**Background**

A rental firm supplies hospitals, hotels and stations with disinfection equipment by the day. It needs a mobile robot that drives itself to set points in an empty room, treats it with UV-C light and ozone, and returns to charge. Units are vanned between sites, knocked by beds and trolleys, and serviced by travelling technicians.

**Goals**

- At least 140 W of lamp power, shining to all sides, with direct light from 600 to 1,000 mm above the floor.
- 1 m/s along corridors, up ramps of 5°, and forwards over 8 mm door sills at a creep.
- 8 hours of mixed duty with the lamps lit a third of the time; recharged in 3 hours.
- Lamps go dark when a person comes near, even after one fault in the detection.
- An emergency stop within 350 mm from full speed. The robot must not drive down stairs.
- One person can wheel a dead robot away.
- Lamps, battery and drive wheels are changed on site with hand tools, without taking the body apart.

**Constraints**

- At most 600 mm long, 550 mm wide, 1,450 mm high and 70 kg. It turns round in a 750 mm aisle.
- It must not topple under a 70 N push at the screen.
- It uses the firm's existing docks: two contacts, 105 and 135 mm above the floor, giving 20 A at up to 29.2 V.
- Dry indoor use, IP20.
- 100 a year, as a mid-priced product.
- The maker is a sheet-metal and machining shop. Tooling must repay itself at this volume, and its press brake bends thick plate to an inside radius of 10 mm at best.

## Design

**What the building asks of the drive**

I plan for 61 kg. Speeding up at 0.5 m/s² on a 5° ramp takes 61 × (0.5 + 9.81 × sin 5°) = 83 N, or 3.1 N m on each of two 150 mm wheels. Rolling resistance brings that to about 3.5 N m.

Stopping at 2 m/s² takes 122 N, or 4.6 N m a wheel. From 1 m/s, with 50 ms of delay, the robot travels 50 + 250 = 300 mm.

**Turning inside 750 mm**

The base is 466 x 514 mm with 55 mm corner radii, and 480 x 528 over its bumper. With the driven axle in the middle, the corners sweep 2 × (269 + 62) = 662 mm. Driving at the rear, 180 mm behind the middle, would need only two casters, but would sweep about 970 mm. So the drives sit in the middle, with a caster near each corner.

Six rigid wheels would leave the drives hanging in a dip. Each drive therefore rides on its own trailing arm, with 10.6 mm of travel each way. A 2 mm wire spring presses the arm's tail with 80 N. At the wheel that gives 80 × 220 / 135 = 130 N, and the arm's own weight brings it to about 159 N. With one wheel 10 mm down, 5.7 N/mm takes away 57 N and leaves 102 N. The ramp start then needs a friction of 47 / 102 = 0.46.

The front casters carry about 142 N. Lifting their 25 mm radius over an 8 mm sill takes 142 × 1.08 = 153 N, or 5.7 N m a wheel.

**Motors that leave room for the battery**

The arms stand 278 mm apart. Motor, brake and encoder are 125 mm long, so two sets along the axle would fill 250 mm and shut out the battery. Right-angle gearmotors point forward and 15° up instead, and the battery lies between them.

Each motor gives 0.32 N m. Through 20:1 at 94 % that is 6.0 N m rated, against 5.7 at the sill; the peak is 12. At 3,000 rpm the wheel could reach 1.18 m/s, and the driver holds it to 1.

The gearmotor's hollow shaft hangs on the wheel shaft, and a rubber-bushed pin takes its torque. One double-row 3203 bearing in a steel hub locates the shaft. A 590 N bump 37 mm outboard and 130 N sideways at the tread put 32 N m on it.

The spring-applied brakes hold without power. Each has a latching release lever that stands up into the open slot at the front, so a dead robot can be pushed.

**Light at bed and worktop height**

Tubes of 1,200 mm would mean fewer lamps. Starting from the lamp floor at 396 mm, though, their upper holders would reach 396 + 12 + 1,200 + 35 = 1,643 mm, over the limit before any head is added. I use eight 590 mm, 20 W tubes of a type that also makes ozone, a pair behind each of four windows: 160 W.

Standing straight on the floor's holders, they would end at 998 mm. A 100 mm riser under each lifts the light to between 508 and 1,098 mm. The windows stay open, since ordinary glass stops UV-C. Bare, they would leave the quartz tubes exposed to a careless hand, so a guard is screwed over each: 2 mm aluminium, laser-cut to 4 mm bars with 26.5 mm between them. It hides about 15 % of the light. The front and rear tubes lie 38 mm behind the tower's face, the side ones 45.

The tower is a 1.5 mm steel shell, rolled at its corners and seam-welded, with three laser-cut frames inside. Lamp floor and roof are bare aluminium. An extruded column between the lamps reflects light and carries the head's harness in its middle chamber and the leads of the upper lamp holders in the outer ones.

**A frame that comes apart in layers**

The chassis is 4 mm steel with welded rim, hatch frame and caster brackets. The brackets are 6 mm plate. Bent at the shop's 10 mm radius over a 92 mm span, they keep 72 mm flat for the 70 mm caster plate.

Six hexagon pillars carry a 6 mm aluminium deck with the electronics. Eight more carry the tower: its foot flange slides over their spigots, and the frame above rests on the spigots' ends. A keyed connector joins as the tower comes down.

At 100 a year injection moulds would not repay themselves. The upper cover and head shell are vacuum-formed ABS, which asks for 1° of draft and routed openings. Smaller plastic pieces are cut or milled from plate. Arms and clevises are milled aluminium; hubs and shafts are turned steel. Tyres are rubber, cured round their rims. The torque pins' bushes are NBR, which ozone cracks, and must become EPDM.

**Seeing obstacles, stairs and people**

A laser scanner looks out of a 40 mm slot across the front of the base and sees about 250°. Two of the deck's pillars cross the slot, in the sector that its rear wall hides anyway.

Two drop sensors look through the slot at the floor about 410 mm ahead of the front casters, against the 300 mm stop. Two more look down at the rear.

For people there are two kinds of sensor: an infrared dome on the roof and four radars in the head's corners. Each kind opens its own contactor, and the two contactors are in series with the lamps, so one failed channel leaves the other working. The radars stand at 1,160 mm and look 60° down, so they meet the floor 1,160 / tan 60° = 670 mm out.

The stop button on the base sits 98 mm above the floor, where a hand must stoop to it. A second one therefore stands on the head's right side, 1,225 mm up, with its contacts in series with the first's. Either drops the lamps at once and starts the quick stop, which takes 0.55 s. After 0.8 s the drive contactors open and the brakes fall.

**Energy and the dock**

With the lamps lit the robot draws about 240 W, of which the lamps take 7.5 A × 25.6 V = 192 W. Lit a third of the time, the mean is about 112 W; I plan for 120. A 25.6 V, 40 Ah lithium iron phosphate pack holds 1,024 Wh, or 8.5 hours.

Two nickel-plated copper strips meet the dock's contacts. They sit in an acetal panel that is also the service hatch. A diode keeps them dead off the dock.

**Cables and air**

Motor cables loop freely from the arms to grommets in the deck. Four long leads in the rear bay are tied to two pillars, clear of arms and springs. A fan draws air through a foam screen and blows it out into the scanner slot.

**Assembly and service**

Chassis, drives, lower shell, battery, deck, upper cover, tower and head go on in that order. The lamps and their guards come last. The drives, deck and lamp floor are built on the bench.

- Four screws free a window's guard; its lamps then turn out by hand.
- Four screws free the hatch; after two more the battery slides out.
- A wheel has four screws, undone from the side below the rim. It then slides 8.5 mm outward and drops through its well.

**Check against the brief**

- Lamp power: met, 160 W to four sides. Direct light: met, 508 to 1,098 mm.
- Speed: met, 1 m/s. Ramp: met, 3.5 of 6 N m.
- Sill: to be tested. Torque suffices, but the tyres need a friction of 77 / 159 = 0.48.
- Duty: not shown. New, 8.5 h passes by 7 % on an estimated draw, to be measured first. An aged pack will fall short. That takes a 50 Ah pack, 2 kg heavier: 0.8 × 1,280 / 120 = 8.5 h at 80 % health. Its cells must fit the present case, which motors and slot floor keep from growing; this is still to be checked.
- Recharge: not shown. The robot's own 2 A leave 40 Ah / 18 A = 2.2 h plus the final taper, to be timed. The larger pack takes 50 / 18 = 2.8 h plus taper, so the robot must draw less on the dock, and its 3 hours are to be tested.
- Dark when a person comes near: two independent channels; coverage close to the base is to be tested. Not met for a child once a radar fails, as the dome looks only 3° down past the roof's edge. Its channel needs infrared sensors on the head's sides; their number, places and view are still to be worked out.
- Stop: 300 mm by calculation, to be tested. Down a 5° ramp it asks 87 N of a wheel that braking lightens to 159 − 87 × 43 / 135 = 131 N: a friction of 0.66. If the tyres lack it, the springs must press harder. Stairs: to be tested on dark and shiny floors.
- Wheeled away by hand: not shown. With both levers thrown, the push that turns the motors through 20:1 must be measured against the 78 N that topple it.
- Service: met for lamps and battery. A wheel change needs the robot on 160 mm blocks, and is to be tried. Its 61 kg must be raised by a hand-cranked lift with forks under 20 mm thick, as the chassis stands only 28 mm off the floor.
- Size: met, 528 x 480 x 1,305 mm over the roof dome. Turning: met, 662 mm.
- Mass: 61 kg by estimate, to be weighed.
- Vans and knocks: not shown. Lashing points must be added, and the lamps' mounts and tower tested for shock.
- Push at the screen: to be tested, as the margin is thin. Front to back the robot first tilts 3°, until the drive wheels hang free, and then topples at about 598 × 0.165 / 1.26 = 78 N; sideways at about 85 N, by estimate. The base must grow to 588 mm over its bumper, with casters, scanner and front drop sensors 30 mm further from the axle: 598 × 0.195 / 1.26 = 93 N, sweeping 709 mm. The hatch, the fuses and their leads must be laid out anew for it.
- Docks: heights met, strips at 105 and 135 mm. They lie 6 mm behind the bumper's face; the firm must say if its contacts reach them, and which is plus. IP20: missed, as a 12.5 mm ball passes the guards' gaps, the front drop sensors' 14 mm slots in the deck and the openings round wheels and casters; closer bars, narrower slots and inner covers must stop it.
- Price: not costed, nor the payback of moulds and extrusion dies; both need quotes before release.

**What I accept, and what must change**

- Independent arms let the tower lean about 2° under a 40 N side push and about 7° under the full 70 N, by estimate. A wider caster track, still to be sized, must curb this.
- The bumper gives only 4 mm, enough from 50 mm/s, so the robot slows near obstacles. Among people that takes a dearer, safety-rated scanner that stops the drives by itself. It is bulkier, and its fit in the slot is still to be checked.
- Nothing watches for obstacles behind, so it reverses only to dock, at 50 mm/s, and never over a sill.
- The guards stop a hand that brushes or leans against a window. Their gaps are 26.5 mm high and up to 102 mm wide, though, so flat fingers pushed between the bars still reach the quartz tubes. ISO 13857 allows slots of 8 mm at most this near, so closer bars must be drawn and their shade worked out.
- Ozone stays after the lamps go dark. A waiting time or an ozone sensor must be worked out.
- Both stop buttons are pale green in the model. An emergency stop must be red on a yellow ground, so that anyone finds it at once.

The longer base, the wider caster track, the safety-rated scanner, the head's infrared sensors, the red stop buttons, the closer guards, the narrower sensor slots, the inner covers, the EPDM bushes, the lashing points and the larger battery are not in the model that follows yet, and I hold its release for them all.

design.py (build123d, millimetres) builds the pieces and their assembly, and ends with product, the parts list, where each made piece names the folder of its shop programs. Its other words: bodies: what moves as one, the first standing still; joins: how the copies of a body hold; joints: a tree, each at 0 in the pose drawn; stops: copies that meet at the end of a range; couples: gears, screws, belts and cables; rolls: how it runs on the floor; springs: their two ends; cables: drawn only; order: each copy with the way it comes from, and how far; show: about six seconds of the product at work; along: threaded on before the wire is fixed; yearly: how many are made in a year; spec: the ratings, loads, sizes and flows of such a product; drives: what moves each axis; unit: two parts of one bought reducer or screw. Part 1 of 4:

FILE: design.py
"""UV-C disinfection robot: a sprung differential base, a tower with eight lamps, and a head with a touchscreen."""

from functools import cache, partial
from math import acos, atan2, cos, degrees, dist, radians, sin, sqrt, tan
from typing import NamedTuple

from build123d import *


SIDES = (1, -1)  # the robot's left (+x) and right; its front is -y
UP, DOWN = (0, 0, 1), (0, 0, -1)
PLAY = 0.2  # between machined covers
SHELL_PLAY = 0.5  # against a rolled and welded shell
WELD_GAP = 0.1  # rim and shells are clamped round their plates before their own seams are welded
PITCH = {3: 0.5, 4: 0.7, 5: 0.8, 6: 1, 8: 1.25, 10: 1.5}  # ISO metric coarse
CLEAR = {3: 3.4, 4: 4.5, 5: 5.5, 6: 6.6, 8: 9}  # clearance holes
CLINCH_HOLE, CLINCH_D = 5.4, 7.9  # M4 self-clinching nut
SUNK_HEAD = {5: 11.2, 6: 13.44}  # ISO 10642
DRILL_POINT = tan(radians(31))  # height of a 118 degree point over its radius
LEAD_IN = 0.5
PLUG_H = 6  # how far the sockets of bought units stand out
RUNNING = 0.05  # radial play inside bought units

# ---- Base
BASE_W, BASE_L, CORNER = 466, 514, 55
SKIN, SEAM = 1.5, 0.4  # steel shells, and the gap of their butt weld
CHASSIS_Z, CHASSIS_T = 28, 4  # plate thickness
CHASSIS_TOP = CHASSIS_Z + CHASSIS_T
RIM_H, RIM_T, RIM_GAP, EDGE_T = 15, 2, 1, 4  # a steel bar faced with a rubber safety edge
EDGE_LEAD, EDGE_HOLE = (64, CHASSIS_Z + 9), 5
SLOT_Y, SLOT_Z, SLOT_TOP = -22, 176, 216
LINER_T, LINER_EDGE, BAND_W = 10, 8, 22  # the black plates show 8 of their 10; the rest spigots into the shell
LINER_WASHER, LINER_SINK, WALL_THREAD = (18, 6.4, 1.6), (19, 5), 13
SHELL_FRONT_H = SLOT_Z - LINER_EDGE - SHELL_PLAY - CHASSIS_TOP
SHELL_REAR_H = SLOT_TOP - LINER_EDGE - SHELL_PLAY - CHASSIS_TOP
TAB_L, TAB_SCREW, RELIEF_W, RELIEF_H = 22, 14, 1.5, 4.5  # feet of the lower shell
FRONT_TAB_W, FRONT_TAB_PITCH, SIDE_TAB_W, SIDE_TAB_Y = 120, 90, 60, 140
VENT_Z, VENT_D, VENT_PITCH, VENT_GRID, VENT_STEP = 106, 5, 9, (5, 6), 60
STOP_Z, STOP_HOLE = 98, 22.3  # 22 mm pilot device, IEC 60947-5-1
SONAR_X, SONAR_Z, SONAR_PITCH, SONAR_HOLE, SONAR_D = 125.5, 137, 29, 19, 16
SONAR_BODY, SONAR_BEAD, GROMMET_LIP, GROMMET_BORE = (52, 22, 14), (17.2, 0.8), 1.5, 15.5
SONAR_BACK = -SKIN - GROMMET_LIP - SONAR_BODY[2]
PANEL_W, PANEL_TOP, PANEL_R = 232, 158, 15
PANEL_FOOT = CHASSIS_Z + RIM_H + SHELL_PLAY  # the panel is the service hatch, and comes off over the rim
PANEL_T, PANEL_SCREW_X, PANEL_SCREW_Z, PANEL_SINK = 12, 107, (60, 146), (8.5, 4)
PORTAL_W, PORTAL_TOP, PORTAL_T, PORTAL_WAY, PORTAL_RELIEF = 244, 172, 5, 140, 20  # the hatch frame; its feet are cut back from the casters
FINGER_X, FINGER_W, FINGER_TOP, FINGER_POCKET = 112, 20, 211, (28, 6, 6)  # its two fingers stand in the base band
SERVICE_X, FUSE_BLOCK_Z, FUSE_WINDOW = 88, 118, (18, 48)
ISOLATOR_Z, ROCKER, ROCKER_WINDOW, ROCKER_R = 130, (12, 24), (13, 25), 3
STRIP_L, STRIP_W, STRIP_T, STRIP_SUNK, STRIP_Z = 80, 14, 3, 2, (135, 105)
STUD_PITCH, STUD_L = 50, 25  # self-clinching studs: the ribbed head sinks flush into the sheet and is left undrawn
NUT_M4, TOOTHED_WASHER, SHORT_STUD_L = (7, 4, 3.2), (8, 4.3, 0.5), 10
LUG, LUG_REACH, LUG_BARREL = (8, 4.3, 0.8), 9, (5, 8)  # crimped M4 ring terminals

# ---- Casters
CASTER_X, CASTER_Y, CASTER_D, CASTER_W, TRAIL = 123, 198, 50, 30, 16
CASTER_H, CASTER_PLATE, CASTER_BOLTS, CASTER_HOLE = 70, (70, 58, 2), (56, 44), 92  # the wheel swivels 3 clear of the hole
SWIVEL_D, SWIVEL_H, FORK_T, CASTER_AXLE = 42, 6, 2, 6
SWIVEL_Z = CASTER_H - CASTER_PLATE[2] - SWIVEL_H
BRACKET_SPAN, BRACKET_W, BRACKET_T, BRACKET_R = CASTER_HOLE, 60, 6, 10
TENON_W, TENON_L, TENON_PLAY = 10, 3, 0.2  # four tenons centre each bracket on its hole for welding

# ---- Drive; each _X is a distance from the middle plane
WHEEL_D, WHEEL_W, WHEEL_X, TYRE_R = 150, 55, 163, 4
TOP_SPEED, DOCK_SPEED = 1000, 50  # mm/s forward, and in reverse, which is for docking only
AXLE_Z = WHEEL_D / 2
TREAD_D, DISH_D, WEB_T, WEB_BORE = 130, 118, 6, 64
ARM_X, ARM_T, ARM_L, PIVOT_Z, SWING = 149, 20, 135, 43, 4.5  # 10.6 each way at the wheel; the pivot is low, so that thrust changes the wheel's load little
AXLE_UP = AXLE_Z - PIVOT_Z
ARM_EYE_R, ARM_HUB_R, ARM_BLEND, NECK_LOW, NECK_HIGH, NECK_L = 10, 42, 9, -1, 18, 52
SPRING_ARM, TAIL_END, TAIL_LOW, TAIL_HIGH = 220, 238, 29, 43
TAIL_SLOT, TAIL_SLOT_AT = (20, 10.5), SPRING_ARM + 2  # clears the spring's guide from -6 to 7.5 degrees, and through the pivot's side play
ARM_IN, ARM_OUT = ARM_X - ARM_T / 2, ARM_X + ARM_T / 2
PIN_D, PIN_PLAY, PIN_HEAD, CLIP_GROOVE, CLIP_T = 12, 0.04, (18, 3), 9, 1.1  # DIN 6799 groove
BUSH_D, BUSH_L, BUSH_FLANGE = 14, 9, (20, 1)
CLEVIS_GAP, LUG_T, CLEVIS_W, CLEVIS_H, CLEVIS_BRIDGE, CLEVIS_R = 22.4, 12, 32, 43, 8, 6.5
CLEVIS_L = CLEVIS_GAP + 2 * LUG_T
CLEVIS_PITCH, CLEVIS_THREAD, DOWEL_D, DOWEL_L = 22, 14, 5, 12
DOWEL_SLOT, DOWEL_SLOT_DEPTH = (DOWEL_D + 1, DOWEL_D + 0.04), 9  # its width is held to 0.02 each way
PIN_GRIP, PIN_END = CLEVIS_L + PLAY, 4
PILOT_D, BOLT_CIRCLE = 50, 70  # of the hub
FRAME_60, GEAR_TILT = 60, 15  # right-angle gearmotor; it points forward and up, over the front caster
GEAR_X = ARM_IN - 2 - FRAME_60 / 2
REDUCER_L, MOTOR_L, BRAKE_L, ENCODER_L, BRAKE_D, ENCODER_D = 100, 70, 35, 20, 56, 44  # from the output's axis
OUTPUT_D, HOLLOW_D, WHEEL_GEAR_D, ROTOR_SHAFT, RATIO, DRIVE_KEY_L = 14, 25, 48, 8, 20, 25  # hollow output shaft H7
TORQUE_ARM, TORQUE_EYE_R, TORQUE_LUG_T, TORQUE_HOLE = 54, 12, 10, 14
# The torque pin is a hexagon post, drawn onto the arm with 10 kN by its stud. The peak torque puts 222 N on its tip and 7.1 N m on its seat, which stays shut up to 28 N m.
TORQUE_AF, TORQUE_POST_L, TORQUE_TIP, TORQUE_STUD, TORQUE_RELIEF = 17, 24, (8, 16), (10, 18), (7.7, 3)  # DIN 76 relief
MOTOR_BOX, MOTOR_PLUG_PITCH = (36, 10, 30), 12
LEVER_UP, LEVER_R, LEVER, LEVER_THROW, LEVER_SLOT = 34, 5, (8, 30, 5), 30, (11, 50)  # the brake's hand release
KEY_W, KEY_SUNK, KEY_PROUD = 5, 3, 2.3  # DIN 6885 A
# One double-row angular contact bearing carries the overhung wheel: 590 N on a bump and 130 N sideways put 1.8 kN on a row that bears 4.4.
BEARING_BORE, BEARING_D, BEARING_W, INNER_RING_D = 17, 40, 17.5, 24  # 3203-2RS
HUB_FLANGE_T, HUB_LIP, HUB_BORE = 5, 2, 35
HUB_PILOT_D, BEARING_SEAT = PILOT_D - 0.03, BEARING_D - 0.01  # g6 and M7
BEARING_X = ARM_OUT + HUB_FLANGE_T - HUB_LIP - BEARING_W
CIRCLIP_GROOVE, CIRCLIP_GROOVE_W, CIRCLIP_T = 42.5, 1.85, 1.75  # DIN 472
SHAFT_CLIP, SHAFT_GROOVE_W = (21, 16.2, 1, 4), 1.1  # DIN 471
SHAFT_X, DRIVE_CLIP, DRIVE_GROOVE_W = GEAR_X - FRAME_60 / 2 - 4, (23.4, 12, 1.3, 10.5), 1.4  # DIN 6799 groove
SHOULDER_D, JOURNAL_D, DRIVE_SEAT_D = 23, BEARING_BORE + 0.01, OUTPUT_D - 0.02
# The wheel is centred and bolted on the shaft's flange. On blocks, the lowest screw hangs 8 under the rim; the wheel then slides 8.5 outward and drops through its well.
WHEEL_SEAT, WHEEL_FLANGE_T, WHEEL_CIRCLE = 104, 6, 90
WHEEL_FLANGE_D, WHEEL_FLANGE_X = WHEEL_SEAT - 0.06, ARM_OUT + HUB_FLANGE_T + 1
WEB_X = WHEEL_FLANGE_X + WHEEL_FLANGE_T
SHAFT_L, WHEEL_SLIDE = WEB_X - SHAFT_X, WEB_X - WHEEL_X + LEAD_IN
WELL_OUT, WELL_STEP, WELL_IN, WELL_L, ARM_WELL_L = 228, 161, 135, 160, 92  # openings for wheel and arm
SPRING_Y = SPRING_ARM - ARM_L
SPRING_WIRE, SPRING_D, SPRING_COILS, SPRING_FREE = 2, 20, 13, 100  # 2.15 N/mm, 80 N as fitted: 160 N under each wheel, and 285 N on the casters
BOSS_AF, BOSS_H, PAD_D, PAD_T, GUIDE_D, GUIDE_L, GUIDE_THREAD = 17, 19, 16, 3, 8, 100, 11
SEAT_WASHER, BUMP_WASHER, BUMP_L, RUBBER_BORE = (24, 8.4, 2), (15, 8.4, 1.6), 45, 7.7
SLEEVE_D, SLEEVE_L = BUMP_WASHER[0], BUMP_L - BUMP_WASHER[2]  # 75 N/mm: 590 N on a wheel swings the arm 0.7 degrees further
GUIDE_TOP = CHASSIS_TOP + BOSS_H + GUIDE_L
SPRING_FOOT, SPRING_TOP = PIVOT_Z + TAIL_HIGH, GUIDE_TOP - SEAT_WASHER[2]

# ---- Battery, lidar, deck
BATTERY, BATTERY_Y, BATTERY_FOOT = (136, 354, 108), 31, (124, 24, 5)  # lies between the drives and slides out through the hatch
BATTERY_BACK = BATTERY_Y + BATTERY[1] / 2
TERMINAL_X, TERMINAL_Z, TERMINAL, FUSE_THREAD = 55, (84, 130), (16, 10), 8  # plus and minus
RUNNER, RUNNER_X, RUNNER_Y, RUNNER_BOLTS, LOCK_Y = (12, 16), 52, (-85, 234), (-65, 190), BATTERY_BACK + 16
THIN_T, STRAP_Y, STRAP_W, STRAP_FOOT, STRAP_SPAN = 2, -60, 30, 24, BATTERY[0] + 4
STRAP_PAD, PAD_GAP = (30, STRAP_W, 5), 3.5  # foam, squeezed by 30 %
STRAP_SCREW_X = STRAP_SPAN / 2 + THIN_T + STRAP_FOOT / 2
BATTERY_Z = CHASSIS_TOP + RUNNER[1]
LIDAR_Y, LIDAR_BODY, LIDAR_HEAD, LIDAR_HOLE, LIDAR_BOLT_R = -200, (60, 60, 42), (52, 48), 56, 22
STAND_SPAN, STAND_H, STAND_W, STAND_FOOT, STAND_BOLTS = 84, 84, 56, 18, (108, 36)
LIDAR_THREAD, LIDAR_PLUG = 8, (-LIDAR_BODY[0] / 2 - PLUG_H, 0, 15)
LEVEL_PAD = (10, 3.2, 4)  # laminated shims, peeled on a surface plate until the scan is level, and clamped solid
LIDAR_Z = CHASSIS_TOP + STAND_H + THIN_T + LEVEL_PAD[2]
DECK_T, DECK_INSET = 6, 3.5
DECK_TOP = SLOT_TOP + DECK_T
PILLAR_AF, POST_AF, THREAD_DEPTH, SPIGOT_D = 14, 13, 15, 10
SPIGOT_HOLE, PILLAR_WAY = SPIGOT_D + 0.5, PILLAR_AF + 4
WAY_Y, WAY_D, REAR_WAY = 10, 50, (135, 185)  # cable ways in the deck
TIE_W, TIE_T, TIE_HEAD, TIE_Z, TIED_D = 3.6, 1.1, 6, (105, 160), 3.5  # cable ties keep the rear bay's leads off arms, springs and shafts
FAN_Y, FAN, FAN_BOLTS, FAN_HOLE = 200, (60, 25), 50, 57  # 60 mm fan
GUARD_T, GUARD_H, FAN_SLOT_W, FAN_SLOT_PITCH, FAN_SLOTS = 1.6, 4, 7, 12, (34, 53, 57, 53, 34)
DUST_SCREEN = (90, 62, 10)  # under the fan, which draws all its air through it
EXHAUST_AT, EXHAUST_SLOT, EXHAUST_ROWS = (68, -222), (70, 6), 3  # the air leaves into the lidar slot
CLIFF_AHEAD, CLIFF_DIP, CLIFF_UP = (203, -178), 30, 16  # the front cliff sensors look out of the lidar slot at the floor 410 ahead of the casters
CLIFF_BRACKET, CLIFF_BOLTS = (36, 24, 28), (26, 16)  # width, foot and face; pitch and place of its screws
CLIFF_WINDOW, CLIFF_WINDOW_Y = (40, 14), -38  # the beam's way through the deck
BOARD, BOARD_AT, BOARD_BOLTS, STANDOFF = (190, 104, 1.6), (0, -88), (180, 94), (3, 5.5, 8, 4.5)
BOARD_Z = DECK_TOP + STANDOFF[2]
SOCKET_POST, NOSE, NOSE_TAPER = (4, 7, 60, 6), (90, 16, 20), 3  # the tower plugs itself in as it is lowered
NOSE_KEY = (8, 3)  # width and height of the rib that lets the plug in one way round only
SOCKET_Z = DECK_TOP + SOCKET_POST[2]

# ---- Upper shell
COVER_H, COVER_BLEND = 99, 9
COVER_GAP = 0.4  # the shell hangs from its top, and its trimmed edge stays clear of the band
FORMED_T, DRAFT = 2.5, 1  # vacuum-formed covers lean in by one degree
COVER_OPENING, OPENING_R = (300, 266), 15
IR_PITCH, IR_Z = 129, 265
SHELL_SEAT = (366, 332, 2)
GASKET_W, GASKET_T, GASKET_GAP = 26, 3, 2  # foam, squeezed by a third, takes up the formed wall's scatter
TOWER_Z = SLOT_TOP + COVER_H
SEAT_TOP = TOWER_Z - FORMED_T - GASKET_GAP
SEAT_Z = SEAT_TOP - SHELL_SEAT[2]

# ---- Tower
TOWER_W, TOWER_L, TOWER_H = 374, 340, 820
WINDOW_W, SIDE_WINDOW_W, WINDOW_H, WINDOW_R, SILL = 208, 182, 728, 30, 84
LATTICE_EDGE, LATTICE_BAR, LATTICE_ROWS, LATTICE_SCREW_UP = (14, 6), 4, 24, 300  # the windows' guards
FLANGE_T, FLANGE_W = 3, 28
LAMP_FLOOR_TOP, ROOF_TOP = 396, TOWER_Z + TOWER_H
LAMP_FLOOR_Z, ROOF_Z = LAMP_FLOOR_TOP - THIN_T, ROOF_TOP - THIN_T
PLUG_POST, PLUG_SOCKET_X = (4, 7, 75, 6), 36  # the tower's plug hangs under the lamp floor with the ballasts
HOOP_T, FLOOR_HOOP_W, ROOF_HOOP_W = 4, 35, 22  # welded behind the windows' sill and lintel
FLOOR_HOOP_Z = LAMP_FLOOR_Z - HOOP_T
FLOOR_SCREW_R, HEAD_SCREW_X, SPACER_HOLE = 25, 70, 10
LAMP_D, LAMP_L, LAMP_PITCH, LAMP_Y, LAMP_X = 32.5, 590, 47, 116, 126  # G20T10, the 600 mm size of IEC 60081
LAMP_PIN_D, LAMP_PIN_L, LAMP_PIN_PITCH = 2.4, 7, 12.7  # G13 cap
HOLDER_D, FOOT_HOLDER_H, TOP_HOLDER_H, HOLDER_STEM = 28, 12, 35, (22, 14, 13)
RISER_D, RISER_L = 32, ROOF_Z - TOP_HOLDER_H - LAMP_L - FOOT_HOLDER_H - LAMP_FLOOR_TOP  # a white riser makes up the stock tube to the window's height
RISER_WALL, RISER_RIB, RISER_BOLTS, RISER_THREAD, HOLDER_BOSS = 1.6, 6, 23, 8, (14, 6)
COLUMN_AF, COLUMN_WALL, COLUMN_BORE, COLUMN_PORT_R, COLUMN_WEB, COLUMN_THREAD = 50, 1.8, 21, 18, 8, 12
COLUMN_L = ROOF_Z - LAMP_FLOOR_TOP
LEAD_HOLE, HARNESS_HOLE = 9.5, 20  # they lie under column and risers

# ---- Head
HEAD_BAND_H, HEAD_BAND_W = 10, 6
HEAD_Z = ROOF_TOP + HEAD_BAND_H
HEAD_SPACER = (5, 8, HEAD_Z - ROOF_Z, 7)  # screwed into the head, and piloted by the lamp roof
HEAD_H, BROW_H, SLOPE, HEAD_BLEND = 155, 48, 40, 6
SCREEN_UP, RECESS, RECESS_R, GRIP = 77.5, (266, 133), 5, (18, 82)
CRADLE_T, CRADLE_RIM, CRADLE_LAP, GRIP_DEPTH, CRADLE_WAY = 20, 3, 5, 10, (50, 24)
CRADLE_POCKET = (RECESS[0] - 2 * CRADLE_RIM, RECESS[1] - 2 * CRADLE_RIM, RECESS_R)
GRIP_POCKET = (RECESS[0] + 2 * (GRIP[0] - CRADLE_RIM), GRIP[1] - 2 * CRADLE_RIM, RECESS_R)
CRADLE_STEP = FORMED_T + 0.1  # leaves a line of cement
BEZEL, VIEW, BEZEL_LIP, EYE_D, EYE_DROP = (258, 125, 16), (216, 88), 2, 6, 54
MODULE, BEZEL_BOLTS = (228, 96, 12), (243, 80)
MODULE_Z, SCREEN_PAD_W = -BEZEL_LIP - MODULE[2], 8  # a foam frame holds the module against the bezel's lip
BEZEL_POCKET, BEZEL_THREAD = (MODULE[0] + 2 * PLAY, MODULE[1] + 2 * PLAY, RECESS_R), 9
CAMERA_Z, BUTTON_AT, PRESENCE_AT = 22, (155, -15), (0, 60)
HEAD_STOP = (20, 80)  # the second stop button, on the right wall, where it hides nothing from dome and radars
SPEAKER_AT, GRILLE_D, GRILLE_PITCH, GRILLE_ROWS = (62, 82), 4, 8, (6, 6, 5, 5, 4, 4)
SPEAKER_RING, SPEAKER_OPENING, SPEAKER_BOLTS, SPEAKER_H = (66, 8), 48, 54, 22
HATCH, HATCH_Z, HATCH_R, RIB, RIB_X = (230, 96), 78, 5, (14, 80, 3), 85  # a rib lies over each antenna
REAR_PANEL, REAR_PANEL_Y, REAR_SCREW_X = (246, 126, 12), 164, (-105, -35, 35, 105)
FRAME_T, FRAME_OPENING, FRAME_R, INSERT_D = 8, (316, 276), 40, 6
FRAME_SEAT, CEMENT = 2, 0.1  # the shell's mouth is routed to size for the frame
REAR_FOOT, REAR_THREAD, ROUTER_THREAD = FRAME_T - HATCH_Z, 9, 7.2
ANTENNA_D, ANTENNA_L = 10, 70
RADAR_R = 34  # a presence radar looks through each corner of the shell, 120 degrees wide and down to the floor from 0.7 m out
LENS_D, LENS_DEPTH = 8, 1  # of the camera


class Unit(NamedTuple):
    """A bought electrical unit: its case, its row of sockets, and the screws in its two ears."""
    length: float
    width: float
    height: float
    sockets: int
    screws: int


EAR_L, EAR_T = 12, 2
DRIVER = Unit(86, 64, 30, 6, 4)
COMPUTER = Unit(100, 100, 38, 6, 4)
GYRO = Unit(30, 30, 14, 1, 2)
CONVERTER = Unit(60, 50, 28, 3, 2)
BUS = Unit(70, 24, 22, 6, 2)
FUSE = Unit(50, 24, 16, 2, 2)
CONTACTOR = Unit(60, 30, 30, 5, 2)
SAFETY_RELAY = Unit(76, 54, 36, 3, 2)
FUSE_BLOCK = Unit(56, 26, 22, 5, 2)
ISOLATOR = Unit(36, 22, 36, 2, 2)
TOWER_PLUG = Unit(110, 30, 16, 0, 2)
PLUG_Z = LAMP_FLOOR_Z - PLUG_POST[2] - EAR_T
TOWER_SOCKET = Unit(130, 30, 26, 0, 2)
BALLAST = Unit(125, 40, 28, 5, 2)
RADAR = Unit(30, 16, 14, 2, 2)
ROUTER = Unit(110, 76, 22, 3, 4)
ANTENNA_REACH = RIB_X - ROUTER.length / 2


class Barrel(NamedTuple):
    """A bought panel-mounted part: its head, and the threaded barrel behind it."""
    head_d: float
    head_h: float
    thread: float
    length: float


STOP_BUTTON, POWER_BUTTON = Barrel(36, 2, 22, 46), Barrel(30, 3, 19, 34)
IR_SENSOR, MIDDLE_IR = Barrel(25, 2, 18, 45), Barrel(29, 2, 18, 45)
CAMERA, PRESENCE = Barrel(30, 9, 16, 32), Barrel(34, 5, 22, 30)
CLIFF_SENSOR = Barrel(16, 2, 12, 35)
NUT_T, BARREL_PLAY = 4, 0.3
STOP_CAP, STOP_GAP = (27, 7, 1.5), (1, 1)  # diameter, height and edge radius; the stop button's cap stands out of its collar by more than its stroke


# ---- Places

def both(*points):
    """The points and their mirror images across the middle plane."""
    return [(side * x, y) for x, y in points for side in SIDES]


def grid(w, l):
    return both((w / 2, -l / 2), (w / 2, l / 2))


def facing(origin, normal, right=(1, 0, 0)):
    return Plane(origin, x_dir=right, z_dir=normal).location


def above(points, z):
    return [Pos(x, y, z) for x, y in points]


def below(points, z):
    return [Pos(x, y, z) * Rot(180, 0, 0) for x, y in points]


def plan(places):
    return [(place.position.X, place.position.Y) for place in places]


def on_axle(x):
    """On both axles, at x from the middle: z points outboard and y up."""
    return [facing((side * x, 0, AXLE_Z), (side, 0, 0), (0, side, 0)) for side in SIDES]


def on_pivot(offset, way=1):
    """On both arm pivots, at offset outboard of the arm's middle."""
    return [facing((side * (ARM_X + offset), -ARM_L, PIVOT_Z), (side * way, 0, 0), (0, side * way, 0)) for side in SIDES]


def on_wall(half, angle, across, z):
    """On the drafted wall of a formed cover; angle 0 is its front, 90 its left."""
    return Rot(0, 0, angle) * Pos(across, z * tan(radians(DRAFT)) - half, z) * Rot(90 - DRAFT, 0, 0)


def tower_corners(r):
    """On the diagonals of the tower's corners, r from their centres."""
    return grid(TOWER_W - 2 * CORNER + r * sqrt(2), TOWER_L - 2 * CORNER + r * sqrt(2))


def ears(unit):
    """Where the screws of a unit bear."""
    span = unit.length + EAR_L
    return above(grid(span, unit.width - EAR_L) if unit.screws == 4 else both((span / 2, 0)), EAR_T)


def socket_xs(unit):
    return [(k + 0.5 - unit.sockets / 2) * unit.length / unit.sockets for k in range(unit.sockets)]


def screws_of(*mounted):
    return [place * ear for unit, places in mounted for place in places for ear in ears(unit)]


def lattice_bolts(width):
    """The screws of a window's guard, from the window's middle."""
    return grid(width + LATTICE_EDGE[0], 2 * LATTICE_SCREW_UP)


CASTERS = [Pos(x, y) * Rot(0, 0, 180 * (y < 0)) for x, y in grid(2 * CASTER_X, 2 * CASTER_Y)]
CLEVISES = above(both((ARM_X, -ARM_L)), CHASSIS_TOP)
CLEVIS_BOLTS, CLEVIS_DOWELS = ([(side * (CLEVIS_GAP + LUG_T) / 2, side * way * CLEVIS_PITCH / 2) for side in SIDES] for way in SIDES)
CLEVIS_SCREWS, DOWELS = (plan(clevis * Pos(*hole) for clevis in CLEVISES for hole in holes) for holes in (CLEVIS_BOLTS, CLEVIS_DOWELS))
FLANGE_BOLTS, WHEEL_BOLTS = (grid(circle / sqrt(2), circle / sqrt(2)) for circle in (BOLT_CIRCLE, WHEEL_CIRCLE))
TENONS = grid(BRACKET_SPAN + BRACKET_T, BRACKET_W - TENON_W)
SPRINGS = both((ARM_X, SPRING_Y))
FRONT_PILLARS = both((45, -157))  # under the tower's front feet, in the sector that the slot wall hides from the lidar
REAR_PILLARS = both((95, 140))
LOWER_PILLARS = FRONT_PILLARS + both((185, 110)) + REAR_PILLARS
TIED_FLATS = [Rot(0, 0, 60 * side) * Pos(0, -PILLAR_AF / 2) for side in SIDES]  # of a rear pillar
TIED_LEADS = plan(flat * Pos(0, -TIED_D / 2) for flat in TIED_FLATS)
UPPER_PILLARS = both((75, -153), (170, -60), (170, 60), (75, 153))
RUNNER_SCREWS = both(*[(RUNNER_X, y) for y in RUNNER_BOLTS])
STRAP_SCREWS = both((STRAP_SCREW_X, STRAP_Y))
REAR_CLIFFS = both((190, 232))  # they look straight down, 50 before the casters as the robot backs
CLIFF_BRACKETS = above(both(CLIFF_AHEAD), DECK_TOP)
CLIFF_SEAT = Pos(0, 0, THIN_T / 2) * Rot(90 + CLIFF_DIP, 0, 0) * Pos(0, CLIFF_UP, THIN_T / 2)
CLIFF_FEET = both((CLIFF_BOLTS[0] / 2, CLIFF_BOLTS[1]))
CLIFF_SCREWS = plan(bracket * Pos(*hole) for bracket in CLIFF_BRACKETS for hole in CLIFF_FEET)
SLOT_PILLARS = both((200, -205))
SHELL_SCREWS = both((FRONT_TAB_PITCH / 2, TAB_SCREW - BASE_L / 2)) + grid(BASE_W - 2 * TAB_SCREW, 2 * SIDE_TAB_Y)
PANEL_SCREWS = both(*[(PANEL_SCREW_X, z) for z in PANEL_SCREW_Z])
STAND_SCREWS = [(x, y + LIDAR_Y) for x, y in grid(*STAND_BOLTS)]
LIDAR_BOLTS = plan(Rot(0, 0, 120 * k) * Pos(0, LIDAR_BOLT_R) for k in range(3))
LIDAR_SCREWS = [(x, y + LIDAR_Y) for x, y in LIDAR_BOLTS]
WALL_Y = SLOT_Y - SHELL_PLAY - LINER_T / 2
WALL_SCREWS = [(x, WALL_Y) for x in (-200, 0, 200)]
FLOOR_WALL_SCREWS = both((110, WALL_Y))
BAND_SCREWS = both(((BASE_W - BAND_W) / 2 - 1, 30), ((BASE_W - BAND_W) / 2 - 1, 160), (90, (BASE_L - BAND_W) / 2 - 1))
CABLE_WAYS = [*both((GEAR_X, WAY_Y)), REAR_WAY]
FAN_SCREWS = [(x, y + FAN_Y) for x, y in grid(FAN_BOLTS, FAN_BOLTS)]
BOARD_HOLES = grid(*BOARD_BOLTS) + [(0, way * BOARD_BOLTS[1] / 2) for way in SIDES]
BOARD_SCREWS = [(x + BOARD_AT[0], y + BOARD_AT[1]) for x, y in BOARD_HOLES]

LENGTHWISE = Rot(0, 0, 90)
DRIVERS = [place * LENGTHWISE for place in above(both((150, -135)), DECK_TOP)]
COMPUTER_AT, GYRO_AT, CONVERTER_AT = above([(0, 95), (0, 0), (-115, 88)], DECK_TOP)
BUSES = above([(-120, 180), (-120, 220)], DECK_TOP)  # minus and earth
CONTACTORS = [place * Rot(0, 0, -90) for place in above([(199, 22), (165, 0)], DECK_TOP)] + above([(115, 100), (115, 60)], DECK_TOP)  # two in series for the drives, two for the lamps
SAFETY_RELAY_AT = Pos(-165, 0, DECK_TOP) * LENGTHWISE
DIODE_AT = Pos(185, 175, DECK_TOP) * LENGTHWISE
SOCKET_POSTS = plan(ears(TOWER_SOCKET))
QUARTERS = [Rot(0, 0, 90 * k) for k in range(4)]
BALLASTS = [quarter * Pos(22, -89, LAMP_FLOOR_Z) * Rot(180, 0, 0) for quarter in QUARTERS]  # their sockets face the tower's open foot
TOWER_PLUG_AT, PLUG_POSTS = Pos(0, 0, PLUG_Z), plan(ears(TOWER_PLUG))
PLUG_SOCKETS = [facing((k * PLUG_SOCKET_X, way * TOWER_PLUG.width / 2, TOWER_PLUG.height / 2), (0, way, 0), (-way, 0, 0)) for way in (-1, 1) for k in (-1, 0, 1)]
DRIVER_SCREWS = screws_of((DRIVER, DRIVERS))
UNIT_SCREWS = screws_of((COMPUTER, [COMPUTER_AT]), (GYRO, [GYRO_AT]), (CONVERTER, [CONVERTER_AT]), (BUS, BUSES), (CONTACTOR, [*CONTACTORS, DIODE_AT]), (SAFETY_RELAY, [SAFETY_RELAY_AT]))
BALLAST_EARS = screws_of((BALLAST, BALLASTS))
FLOOR_STUDS = plan(BALLAST_EARS) + PLUG_POSTS

FRONT, REAR = facing((0, -BASE_L / 2, 0), (0, -1, 0)), facing((0, BASE_L / 2, 0), (0, 1, 0), (-1, 0, 0))
VENT_SIDE = facing((-BASE_W / 2, 0, 0), (-1, 0, 0), (0, -1, 0))
PORTAL = REAR * Pos(0, 0, -PANEL_T - PORTAL_T)
FUSE_BLOCK_SPOT, ISOLATOR_SPOT = (-SERVICE_X, FUSE_BLOCK_Z), (SERVICE_X, ISOLATOR_Z)
FUSE_BLOCK_SEAT, ISOLATOR_SEAT = (Pos(*spot) * Rot(180, 0, 90) for spot in (FUSE_BLOCK_SPOT, ISOLATOR_SPOT))
SERVICE_SCREWS = screws_of((FUSE_BLOCK, [FUSE_BLOCK_SEAT]), (ISOLATOR, [ISOLATOR_SEAT]))
FINGERS = both((FINGER_X, PORTAL.position.Y + PORTAL_T / 2))
BATTERY_AT = Pos(0, BATTERY_Y, BATTERY_Z)
BATTERY_FACE = facing((0, BATTERY[1] / 2, -BATTERY_Z), (0, 1, 0), (-1, 0, 0))
FUSE_SEAT = BATTERY_FACE * Pos(0, TERMINAL_Z[0])
GEARMOTORS = [Pos(side * GEAR_X, 0, AXLE_Z) * Rot(-90 - GEAR_TILT, 0, 180) for side in SIDES]
LEVER_SEAT = Pos(0, LEVER_UP, -REDUCER_L - MOTOR_L - BRAKE_L / 2)
LEVERS = [gearmotor * LEVER_SEAT for gearmotor in GEARMOTORS]
SONARS = both((SONAR_X, SONAR_Z))
SONAR_EYES = [(x + way * SONAR_PITCH / 2, z) for x, z in SONARS for way in SIDES]
VENT_HOLES = [(block * VENT_STEP + x, VENT_Z + z) for block in (-1, 0, 1) for x, z in plan(GridLocations(VENT_PITCH, VENT_PITCH, *VENT_GRID).locations)]
STUDS = [(x, z) for z in STRIP_Z for x in (STUD_PITCH / 2, -STUD_PITCH / 2)]
IR_SEATS = [on_wall(BASE_L / 2, 0, x, IR_Z - SLOT_TOP) for x in (IR_PITCH, -IR_PITCH, 0)]

FLOOR_SCREWS, HEAD_SCREWS = tower_corners(FLOOR_SCREW_R), grid(2 * HEAD_SCREW_X, TOWER_L - ROOF_HOOP_W - 2 * SKIN)
ROOF_SCREWS = both(((TOWER_W - ROOF_HOOP_W) / 2 - SKIN, 0)) + [(0, way * ((TOWER_L - ROOF_HOOP_W) / 2 - SKIN)) for way in SIDES]
CHASSIS_EARTH, SHELL_EARTH, TOWER_EARTH, FLOOR_EARTH = (-110, 90), (TAB_SCREW - BASE_W / 2, 158), (0, 153), (-25, -50)
EARTHS = [Pos(*CHASSIS_EARTH, CHASSIS_TOP), Pos(*SHELL_EARTH, CHASSIS_TOP + SKIN), Pos(*TOWER_EARTH, TOWER_Z + FLANGE_T) * Rot(0, 0, -90),
          Pos(*FLOOR_EARTH, LAMP_FLOOR_Z) * Rot(0, 0, 180) * Rot(180, 0, 0)]
EARTH_SHEETS = (CHASSIS_T, SKIN, FLANGE_T, THIN_T)
LAMPS = [quarter * Pos(x, -reach) for quarter, reach in zip(QUARTERS, (LAMP_Y, LAMP_X) * 2) for x in (-LAMP_PITCH / 2, LAMP_PITCH / 2)]
GUARDS = [quarter * Pos(0, -half, TOWER_Z + SILL + WINDOW_H / 2) * Rot(90, 0, 0) for quarter, half in zip(QUARTERS, (TOWER_L / 2, TOWER_W / 2) * 2)]  # front, left, rear, right
GUARD_BOLTS = [guard * Pos(*bolt) for guard, width in zip(GUARDS, (WINDOW_W, SIDE_WINDOW_W) * 2) for bolt in lattice_bolts(width)]
RISER_HOLES = both((RISER_BOLTS / 2, 0))
RISER_SCREWS = plan(lamp * Pos(*hole) for lamp in LAMPS for hole in RISER_HOLES)
LEAD_WAYS = plan(quarter * Pos(COLUMN_PORT_R, 0) for quarter in QUARTERS)
COLUMN_SCREWS = grid(COLUMN_PORT_R * sqrt(2), COLUMN_PORT_R * sqrt(2))

SLOPE_FOOT = Pos(0, BROW_H * tan(radians(DRAFT)) - TOWER_L / 2, BROW_H) * Rot(SLOPE, 0, 0)
SCREEN_SEAT = SLOPE_FOOT * Pos(0, SCREEN_UP)
CAMERA_SEAT, BUTTON_SEAT, PRESENCE_SEAT = on_wall(TOWER_L / 2, 0, 0, CAMERA_Z), Pos(*BUTTON_AT, HEAD_H), Pos(*PRESENCE_AT, HEAD_H)
GRILLE_SEAT, HATCH_SEAT = on_wall(TOWER_W / 2, 90, *SPEAKER_AT), on_wall(TOWER_L / 2, 180, 0, HATCH_Z)
GRILLE_HOLES = [(GRILLE_PITCH * (2.5 - k), GRILLE_PITCH * (row - 2.5)) for row, count in enumerate(GRILLE_ROWS) for k in range(count)]
REAR_SCREWS = [(x, REAR_PANEL_Y - REAR_PANEL[2] / 2) for x in REAR_SCREW_X]
RADAR_SEATS = [Pos(x, y, FRAME_T) * Rot(0, 0, turn) for (x, y), turn in zip(tower_corners(RADAR_R), (45, -45, 135, -135))]  # each antenna faces its -y
RADAR_SCREWS = screws_of((RADAR, RADAR_SEATS))
HEAD = Pos(0, 0, HEAD_Z)
SCREEN_PLUGS = both((12, 0))
SCREEN = HEAD * SCREEN_SEAT
SPEAKER_RING_AT = HEAD * GRILLE_SEAT * Pos(0, 0, -FORMED_T) * Rot(0, 180, 0)
SPEAKER_SEAT = SPEAKER_RING_AT * Pos(0, 0, SPEAKER_RING[1])
REAR_PANEL_AT = facing((0, REAR_PANEL_Y, HEAD_Z + HATCH_Z), (0, 1, 0), (-1, 0, 0))
ROUTER_AT = REAR_PANEL_AT * Pos(0, 0, -REAR_PANEL[2]) * Rot(0, 180, 0)
ANTENNAS = [ROUTER_AT * Pos(side * ROUTER.length / 2, -ROUTER.width / 4, ROUTER.height / 2 + EAR_T) * Rot(0, 90 * side, 0) for side in SIDES]


# ---- Shared sketches and features

def half_section(*points):
    """The outline (radius, z) of a turned piece."""
    with BuildSketch(Plane.XZ) as outline:
        Polygon(*points, align=None)
    return outline.sketch


def circles(points, d):
    with BuildSketch() as holes:
        with Locations(*points):
            Circle(d / 2)
    return holes.sketch


def rounded(w, l, r, inset=0):
    with BuildSketch() as outline:
        RectangleRounded(w - 2 * inset, l - 2 * inset, r - inset)
    return outline.sketch


def base_plan(inset):
    return rounded(BASE_W, BASE_L, CORNER, inset)


def tower_plan(inset):
    return rounded(TOWER_W, TOWER_L, CORNER, inset)


def core_depth(d, depth):
    """How deep the tap drill's full diameter goes for a blind thread."""
    return depth + 3 * PITCH[d]


def blind_hole(d, depth, thread=0):
    """A drilled hole below z = 0, with its point; tapped if thread gives a length."""
    core = (d - PITCH[d] if thread else d) / 2
    steps = [(d / 2, 0), (d / 2, -thread), (core, -thread)] if thread else [(core, 0)]
    with BuildPart() as hole:
        revolve(half_section((0, 0), *steps, (core, -depth), (0, -depth - core * DRILL_POINT)), Axis.Z)
    return hole.part


def tapped_hole(d, depth):
    return blind_hole(d, core_depth(d, depth), depth)


def bent_section(t, *corners, radius=None):
    """The section of bent sheet, along a middle line through the corners; the inner radius is one thickness unless given."""
    with BuildSketch() as section:
        with BuildLine() as middle:
            FilletPolyline(*corners, radius=(radius or t) + t / 2)
        trace(middle.line, t)
    return section.sketch


def hat_section(span, height, foot, t, radius=None):
    """A hat standing on y = 0; span and height are inside sizes."""
    leg, top = (span + t) / 2, height + t / 2
    half = [(leg, top), (leg, t / 2), (leg + t / 2 + foot, t / 2)] if foot else [(leg, top), (leg, 0)]
    return bent_section(t, *[(-x, y) for x, y in half[::-1]], *half, radius=radius)


# ---- Chassis

def wheel_well():
    with BuildSketch() as well:
        with Locations((WELL_STEP, 0)):
            Rectangle(WELL_OUT - WELL_STEP, WELL_L, align=(Align.MIN, Align.CENTER))
            Rectangle(WELL_STEP - WELL_IN, ARM_WELL_L, align=(Align.MAX, Align.CENTER))
        fillet(well.vertices(), CHASSIS_T)
        mirror(about=Plane.YZ)
    return well.sketch


CHASSIS_TAPS = {4: STAND_SCREWS, 6: STRAP_SCREWS}


def make_chassis_plate():
    with BuildPart() as plate:
        with BuildSketch():
            add(base_plan(WELD_GAP - RIM_GAP))
            add(wheel_well(), mode=Mode.SUBTRACT)
            add(circles(plan(CASTERS), CASTER_HOLE), mode=Mode.SUBTRACT)
            with Locations(*plan(CASTERS)), Locations(*TENONS):
                Rectangle(BRACKET_T + 2 * TENON_PLAY, TENON_W + 2 * TENON_PLAY, mode=Mode.SUBTRACT)
            add(circles(LOWER_PILLARS, CLEAR[8]), mode=Mode.SUBTRACT)
            add(circles(RUNNER_SCREWS + SLOT_PILLARS + SPRINGS, CLEAR[6]), mode=Mode.SUBTRACT)
            add(circles(CLEVIS_SCREWS, CLEAR[5]), mode=Mode.SUBTRACT)
            add(circles(SHELL_SCREWS, CLEAR[4]), mode=Mode.SUBTRACT)
            add(circles(DOWELS, DOWEL_D - 0.01), mode=Mode.SUBTRACT)
            add(circles(REAR_CLIFFS, CLIFF_SENSOR.thread + BARREL_PLAY), mode=Mode.SUBTRACT)
            add(circles([CHASSIS_EARTH], 4), mode=Mode.SUBTRACT)
            for d, points in CHASSIS_TAPS.items():
                add(circles(points, d), mode=Mode.SUBTRACT)
        extrude(amount=CHASSIS_T)
    return plate.part


EDGE_WAY = facing((-EDGE_LEAD[0], -BASE_L / 2 - RIM_GAP - RIM_T, EDGE_LEAD[1] - CHASSIS_Z), (0, -1, 0))


def make_bottom_rim():
    """One half; the two meet at the sides."""
    with BuildPart() as rim:
        with BuildSketch():
            add(base_plan(-RIM_GAP - RIM_T))
            add(base_plan(-RIM_GAP), mode=Mode.SUBTRACT)
        extrude(amount=RIM_H)
        split(bisect_by=Plane.XZ)
        with Locations(EDGE_WAY):
            Hole(EDGE_HOLE / 2, RIM_T)
    return rim.part


PORTAL_TAPS = PANEL_SCREWS + plan(SERVICE_SCREWS)

def make_hatch_frame():
    """Seen from behind; y is the height over the floor. It backs the charging panel, and carries fuse block and isolator."""
    standing = (Align.CENTER, Align.MIN)
    with BuildPart() as frame:
        with BuildSketch():
            with Locations((0, CHASSIS_TOP)):
                Rectangle(PORTAL_W, PORTAL_TOP - CHASSIS_TOP, align=standing)
                chamfer(vertices().group_by(Axis.Y)[0], PORTAL_RELIEF)
                Rectangle(PORTAL_WAY, PANEL_TOP - CHASSIS_TOP, align=standing, mode=Mode.SUBTRACT)
            with Locations(*both((FINGER_X, PORTAL_TOP))):
                Rectangle(FINGER_W, FINGER_TOP - PORTAL_TOP, align=standing)
            chamfer(vertices().group_by(Axis.Y)[-1], 2 * LEAD_IN)
            with Locations(FUSE_BLOCK_SPOT):
                RectangleRounded(*FUSE_WINDOW, ROCKER_R, mode=Mode.SUBTRACT)
            with Locations(ISOLATOR_SPOT):
                RectangleRounded(*ROCKER_WINDOW, ROCKER_R, mode=Mode.SUBTRACT)
            add(circles(PORTAL_TAPS, 4), mode=Mode.SUBTRACT)
        extrude(amount=PORTAL_T)
    return frame.part


def make_caster_bracket():
    height = CASTER_H - CHASSIS_TOP
    with BuildPart() as bracket:
        extrude(Plane.XZ * hat_section(BRACKET_SPAN, height, 0, BRACKET_T, BRACKET_R), BRACKET_W / 2, both=True)
        with Locations(*TENONS):
            Box(BRACKET_T, TENON_W, TENON_L, align=(Align.CENTER, Align.CENTER, Align.MAX))
        extrude(Pos(0, 0, height) * circles(grid(*CASTER_BOLTS), 6), BRACKET_T, mode=Mode.SUBTRACT)
    return bracket.part


def make_pillar(af, length, thread, spigot=0):
    """Hexagon bar, tapped at both ends; a spigot stands on top of length."""
    with BuildPart() as pillar:
        with BuildSketch():
            RegularPolygon(af / 2, 6, major_radius=False)
        extrude(amount=length)
        if spigot:
            r, top = SPIGOT_D / 2, length + spigot
            revolve(half_section((0, length), (r, length), (r, top - LEAD_IN), (r - LEAD_IN, top), (0, top)), Axis.Z)
        if length > 3 * THREAD_DEPTH:
            with Locations(Pos(0, 0, length + spigot), Rot(180, 0, 0)):
                add(tapped_hole(thread, THREAD_DEPTH), mode=Mode.SUBTRACT)
        else:
            Hole(thread / 2)
    return pillar.part


LOWER_PILLAR = (PILLAR_AF, SLOT_TOP - CHASSIS_TOP, 8)
UPPER_PILLAR = (POST_AF, SEAT_Z - DECK_TOP, 6, FLOOR_HOOP_Z - SEAT_Z)  # its spigot guides the tower's foot flange, and carries the floor hoop
SLOT_PILLAR = (POST_AF, SLOT_Z - LINER_T - CHASSIS_TOP, 6)
SPRING_BOSS = (BOSS_AF, BOSS_H, 6)


def make_lower_pillar():
    return make_pillar(*LOWER_PILLAR)


def make_upper_pillar():
    return make_pillar(*UPPER_PILLAR)


def make_slot_pillar():
    return make_pillar(*SLOT_PILLAR)


def make_spring_boss():
    return make_pillar(*SPRING_BOSS)


# ---- Suspension and wheels

def clevis_outline():
    """A bridge over the arm's eye, standing on its two lugs."""
    with BuildSketch() as outline:
        Rectangle(CLEVIS_L, CLEVIS_H, align=(Align.CENTER, Align.MIN))
        Rectangle(CLEVIS_GAP, CLEVIS_H - CLEVIS_BRIDGE, align=(Align.CENTER, Align.MIN), mode=Mode.SUBTRACT)
        fillet(outline.vertices().group_by(Axis.Y)[1], CLEVIS_R)
        chamfer(outline.vertices().group_by(Axis.Y)[0], LEAD_IN)
        chamfer(outline.vertices().group_by(Axis.Y)[-1], 2 * LEAD_IN)
    return outline.sketch


def dowel_slot():
    """A reamed hole locates the clevis on one dowel; this slot points at that hole, and clocks the clevis on the other."""
    x, y = CLEVIS_DOWELS[1]
    with BuildSketch() as slot:
        with Locations((x, y)):
            SlotOverall(*DOWEL_SLOT, rotation=degrees(atan2(y, x)))
    return slot.sketch


def make_pivot_clevis():
    with BuildPart() as clevis:
        extrude(Plane.XZ * clevis_outline(), CLEVIS_W / 2, both=True)
        with Locations(facing((0, 0, PIVOT_Z - CHASSIS_TOP), (1, 0, 0), (0, 1, 0))):
            Hole(PIN_D / 2)
        with Locations(*below(CLEVIS_BOLTS, 0)):
            add(tapped_hole(5, CLEVIS_THREAD), mode=Mode.SUBTRACT)
        with Locations(*below(CLEVIS_DOWELS[:1], 0)):
            add(blind_hole(DOWEL_D, DOWEL_L), mode=Mode.SUBTRACT)
        extrude(dowel_slot(), DOWEL_SLOT_DEPTH, mode=Mode.SUBTRACT)
    return clevis.part


def make_pivot_pin():
    r, (head_d, head_t), end = (PIN_D - PIN_PLAY) / 2, PIN_HEAD, -PIN_GRIP - PIN_END
    with BuildPart() as pin:
        revolve(half_section((0, head_t), (head_d / 2, head_t), (head_d / 2, 0), (r, 0), (r, end + LEAD_IN), (r - LEAD_IN, end), (0, end)), Axis.Z)
        with BuildSketch(Plane.XY.offset(-PIN_GRIP)):
            Circle(PIN_D)
            Circle(CLIP_GROOVE / 2, mode=Mode.SUBTRACT)
        extrude(amount=-CLIP_T - 0.1, mode=Mode.SUBTRACT)
    return pin.part


ARM_AXLE, ARM_TORQUE_PIN = (ARM_L, AXLE_UP), (ARM_L + TORQUE_ARM, AXLE_UP)
ARM_HUB_BOLTS = [(ARM_L + x, AXLE_UP + y) for x, y in FLANGE_BOLTS]
TAIL_SEAT = facing((TAIL_SLOT_AT, TAIL_HIGH, 0), (0, 1, 0))


def arm_outline():
    """The pivot is at the origin, the axle behind and above it."""
    neck = (NECK_L, NECK_HIGH)
    angle = atan2(NECK_HIGH - AXLE_UP, NECK_L - ARM_L) - acos(ARM_HUB_R / dist(neck, ARM_AXLE))
    tangent = (ARM_L + ARM_HUB_R * cos(angle), AXLE_UP + ARM_HUB_R * sin(angle))
    with BuildSketch() as outline:
        Circle(ARM_EYE_R)
        Polygon((-ARM_EYE_R, 0), (0, NECK_LOW), (ARM_L, NECK_LOW), tangent, neck, (-ARM_EYE_R, NECK_HIGH), align=None)
        with Locations(ARM_AXLE):
            Circle(ARM_HUB_R)
        root, low = ARM_TORQUE_PIN[0] + TORQUE_EYE_R, AXLE_UP - TORQUE_EYE_R
        Polygon((ARM_L, low), (root - 4, low), (root + 4, TAIL_LOW), (TAIL_END, TAIL_LOW), (TAIL_END, TAIL_HIGH), (ARM_L, TAIL_HIGH), align=None)
        levels = (NECK_LOW, NECK_HIGH, low, TAIL_LOW, TAIL_HIGH)
        fillet([v for v in outline.vertices() if v.X < SPRING_ARM and any(abs(v.Y - y) < 0.01 for y in levels)], ARM_BLEND)
        fillet(outline.vertices().group_by(Axis.X)[-1], 2)
    return outline.sketch


def make_swing_arm():
    with BuildPart() as arm:
        extrude(arm_outline(), ARM_T / 2, both=True)
        for z, turn in ((ARM_T / 2, 0), (-ARM_T / 2, 180)):
            for centre, d in (((0, 0), BUSH_D), (ARM_AXLE, PILOT_D)):
                with Locations(Pos(*centre, z) * Rot(turn, 0, 0)):
                    CounterSinkHole(d / 2, d / 2 + LEAD_IN, ARM_T, 90)
        with Locations(*ARM_HUB_BOLTS):
            Hole(2.5)
        with Locations(ARM_TORQUE_PIN):
            Hole(TORQUE_STUD[0] / 2)
        with BuildSketch(Plane(TAIL_SEAT)):
            SlotOverall(*TAIL_SLOT)
        extrude(amount=TAIL_LOW - TAIL_HIGH, mode=Mode.SUBTRACT)
    return arm.part


def make_torque_pin():
    """z = 0 is the face that bears on the arm; the gearmotor's rubber bush slides over the tip."""
    (stud, stud_l), (neck, neck_l), (tip, tip_l) = TORQUE_STUD, TORQUE_RELIEF, TORQUE_TIP
    top, c = TORQUE_POST_L + tip_l, 2 * LEAD_IN
    with BuildPart() as pin:
        with BuildSketch():
            RegularPolygon(TORQUE_AF / 2, 6, major_radius=False)
        extrude(amount=TORQUE_POST_L)
        revolve(half_section(
            (0, -stud_l), (stud / 2 - c, -stud_l), (stud / 2, c - stud_l), (stud / 2, -neck_l), (neck / 2, -neck_l), (neck / 2, 0),
            (tip / 2, 0), (tip / 2, top - c), (tip / 2 - c, top), (0, top)), Axis.Z)
    return pin.part


HUB_GROOVE, HUB_SHOULDER = BEARING_X - ARM_OUT, HUB_FLANGE_T - HUB_LIP


def make_hub():
    """z = 0 is the face that bears on the arm; the pilot fills the arm's bore, and holds the bearing between a lip and a circlip."""
    c = LEAD_IN
    with BuildPart() as hub:
        revolve(half_section(
            (BEARING_SEAT / 2 + c, -ARM_T), (HUB_PILOT_D / 2 - c, -ARM_T), (HUB_PILOT_D / 2, c - ARM_T), (HUB_PILOT_D / 2, 0), (ARM_HUB_R, 0), (ARM_HUB_R, HUB_FLANGE_T),
            (HUB_BORE / 2, HUB_FLANGE_T), (HUB_BORE / 2, HUB_SHOULDER), (BEARING_SEAT / 2, HUB_SHOULDER), (BEARING_SEAT / 2, c - ARM_T)), Axis.Z)
        with Locations((0, 0, HUB_GROOVE - CIRCLIP_GROOVE_W / 2)):
            Cylinder(CIRCLIP_GROOVE / 2, CIRCLIP_GROOVE_W, mode=Mode.SUBTRACT)
        with Locations(*above(FLANGE_BOLTS, HUB_FLANGE_T)):
            CounterSinkHole(CLEAR[5] / 2, SUNK_HEAD[5] / 2, HUB_FLANGE_T, 90)
    return hub.part


def key_outline(length):
    """A round-ended key along z, seen from +y."""
    with BuildSketch(Plane.ZX) as outline:
        SlotOverall(length, KEY_W)
    return outline.sketch


KEY_FLOOR, KEY_MIDDLE = OUTPUT_D / 2 - KEY_SUNK, GEAR_X - SHAFT_X
DRIVE_GROOVE, SHAFT_STEP = KEY_MIDDLE - FRAME_60 / 2, KEY_MIDDLE + FRAME_60 / 2
SHAFT_GROOVE, SHAFT_SHOULDER, SHAFT_FLANGE = (x - SHAFT_X for x in (BEARING_X, BEARING_X + BEARING_W, WHEEL_FLANGE_X))


def make_wheel_shaft():
    """z = 0 is its inboard end. The gearmotor hangs on it, so only the hub's bearing locates it."""
    r, journal, flange, c = DRIVE_SEAT_D / 2, JOURNAL_D / 2, WHEEL_FLANGE_D / 2, LEAD_IN
    with BuildPart() as shaft:
        revolve(half_section(
            (0, 0), (r - c, 0), (r, c), (r, SHAFT_STEP), (journal - c, SHAFT_STEP), (journal, SHAFT_STEP + c), (journal, SHAFT_SHOULDER), (SHOULDER_D / 2, SHAFT_SHOULDER),
            (SHOULDER_D / 2, SHAFT_FLANGE), (flange, SHAFT_FLANGE), (flange, SHAFT_L - c), (flange - c, SHAFT_L), (0, SHAFT_L)), Axis.Z)
        for z, d, width in ((DRIVE_GROOVE, DRIVE_CLIP[1], DRIVE_GROOVE_W), (SHAFT_GROOVE, SHAFT_CLIP[1], SHAFT_GROOVE_W)):
            with Locations((0, 0, z - width)):
                add(make_ring(SHOULDER_D, d, width), mode=Mode.SUBTRACT)
        extrude(Pos(0, KEY_FLOOR, KEY_MIDDLE) * key_outline(DRIVE_KEY_L), KEY_W, mode=Mode.SUBTRACT)
        with Locations(*WHEEL_BOLTS):
            Hole(3)
    return shaft.part


def make_ring(outside, bore, length):
    with BuildPart() as ring:
        with BuildSketch():
            Circle(outside / 2)
            Circle(bore / 2, mode=Mode.SUBTRACT)
        extrude(amount=length)
    return ring.part


def make_wheel_rim():
    """z = 0 is its inboard edge, where a shallow seat takes the shaft's flange; the dish opens outward."""
    seat, c = WEB_X - WHEEL_X, LEAD_IN
    with BuildPart() as rim:
        revolve(half_section(
            (WHEEL_SEAT / 2 + c, 0), (TREAD_D / 2, 0), (TREAD_D / 2, WHEEL_W), (DISH_D / 2, WHEEL_W), (DISH_D / 2, seat + WEB_T),
            (WEB_BORE / 2, seat + WEB_T), (WEB_BORE / 2, seat), (WHEEL_SEAT / 2, seat), (WHEEL_SEAT / 2, c)), Axis.Z)
        with Locations(*WHEEL_BOLTS):
            Hole(CLEAR[6] / 2)
    return rim.part


def make_tyre():
    with BuildPart() as tyre:
        add(make_ring(WHEEL_D, TREAD_D, WHEEL_W))
        fillet(tyre.edges().filter_by(GeomType.CIRCLE).sort_by(SortBy.RADIUS)[-2:], TYRE_R)
    return tyre.part


def make_suspension_spring():
    return make_ring(SPRING_D, SPRING_D - 2 * SPRING_WIRE, SPRING_TOP - SPRING_FOOT)


def make_bump_sleeve():
    return make_ring(SLEEVE_D, RUBBER_BORE, SLEEVE_L)


def make_droop_pad():
    return make_ring(PAD_D, RUBBER_BORE, PAD_T)


# ---- Battery seat and sensor brackets

RUNNER_TAPS = [(0, y) for y in (*RUNNER_BOLTS, LOCK_Y)]


def make_battery_runner():
    with BuildPart() as runner:
        with Locations((0, RUNNER_Y[0])):
            Box(RUNNER[0], RUNNER_Y[1] - RUNNER_Y[0], RUNNER[1], align=(Align.CENTER, Align.MIN, Align.MIN))
        with Locations(*RUNNER_TAPS):
            Hole(3)
    return runner.part


STRAP = (STRAP_SPAN, RUNNER[1] + BATTERY[2] + PAD_GAP, STRAP_FOOT, THIN_T)
STAND = (STAND_SPAN, STAND_H, STAND_FOOT, THIN_T)


def make_battery_strap():
    with BuildPart() as strap:
        extrude(Plane.XZ * hat_section(*STRAP), STRAP_W / 2, both=True)
        extrude(circles(both((STRAP_SCREW_X, 0)), CLEAR[6]), THIN_T, mode=Mode.SUBTRACT)
    return strap.part


def make_strap_pad():
    with BuildPart() as pad:
        extrude(rounded(*STRAP_PAD[:2], 3), STRAP_PAD[2])
    return pad.part


def make_lidar_bracket():
    with BuildPart() as bracket:
        extrude(Plane.XZ * hat_section(*STAND), STAND_W / 2, both=True)
        extrude(circles(grid(*STAND_BOLTS), CLEAR[4]), THIN_T, mode=Mode.SUBTRACT)
        extrude(Pos(0, 0, STAND_H) * circles(LIDAR_BOLTS, CLEAR[3]), THIN_T, mode=Mode.SUBTRACT)
    return bracket.part


def make_cliff_bracket():
    """Its foot lies on the deck, and its face leans forward."""
    width, foot, face = CLIFF_BRACKET
    t, dip = THIN_T, radians(CLIFF_DIP)
    with BuildPart() as bracket:
        extrude(Plane.YZ * bent_section(t, (foot, t / 2), (0, t / 2), (-face * sin(dip), t / 2 + face * cos(dip))), width / 2, both=True)
        extrude(circles(CLIFF_FEET, CLEAR[4]), t, mode=Mode.SUBTRACT)
        with Locations(CLIFF_SEAT):
            Hole((CLIFF_SENSOR.thread + BARREL_PLAY) / 2, t)
    return bracket.part


# ---- Base covers

def make_wrap(w, l, height):
    """A steel shell with four rolled corners and a seam in the middle of its back."""
    with BuildPart() as wrap:
        with BuildSketch():
            add(rounded(w, l, CORNER))
            add(rounded(w, l, CORNER, SKIN), mode=Mode.SUBTRACT)
            with Locations((0, l / 2)):
                Rectangle(SEAM, 4 * SKIN, mode=Mode.SUBTRACT)
        extrude(amount=height)
    return wrap.part


def panel_outline(grow, foot=CHASSIS_TOP):
    """The charging panel seen from behind; y is the height over the floor."""
    with BuildSketch() as outline:
        with Locations((0, foot)):
            Rectangle(PANEL_W + 2 * grow, PANEL_TOP - foot + grow, align=(Align.CENTER, Align.MIN))
        fillet(outline.vertices().group_by(Axis.Y)[-1], PANEL_R + grow)
    return outline.sketch


def front_holes():
    with BuildSketch() as holes:
        add(circles(SONAR_EYES, SONAR_HOLE))
        add(circles([(0, STOP_Z)], STOP_HOLE))
    return holes.sketch
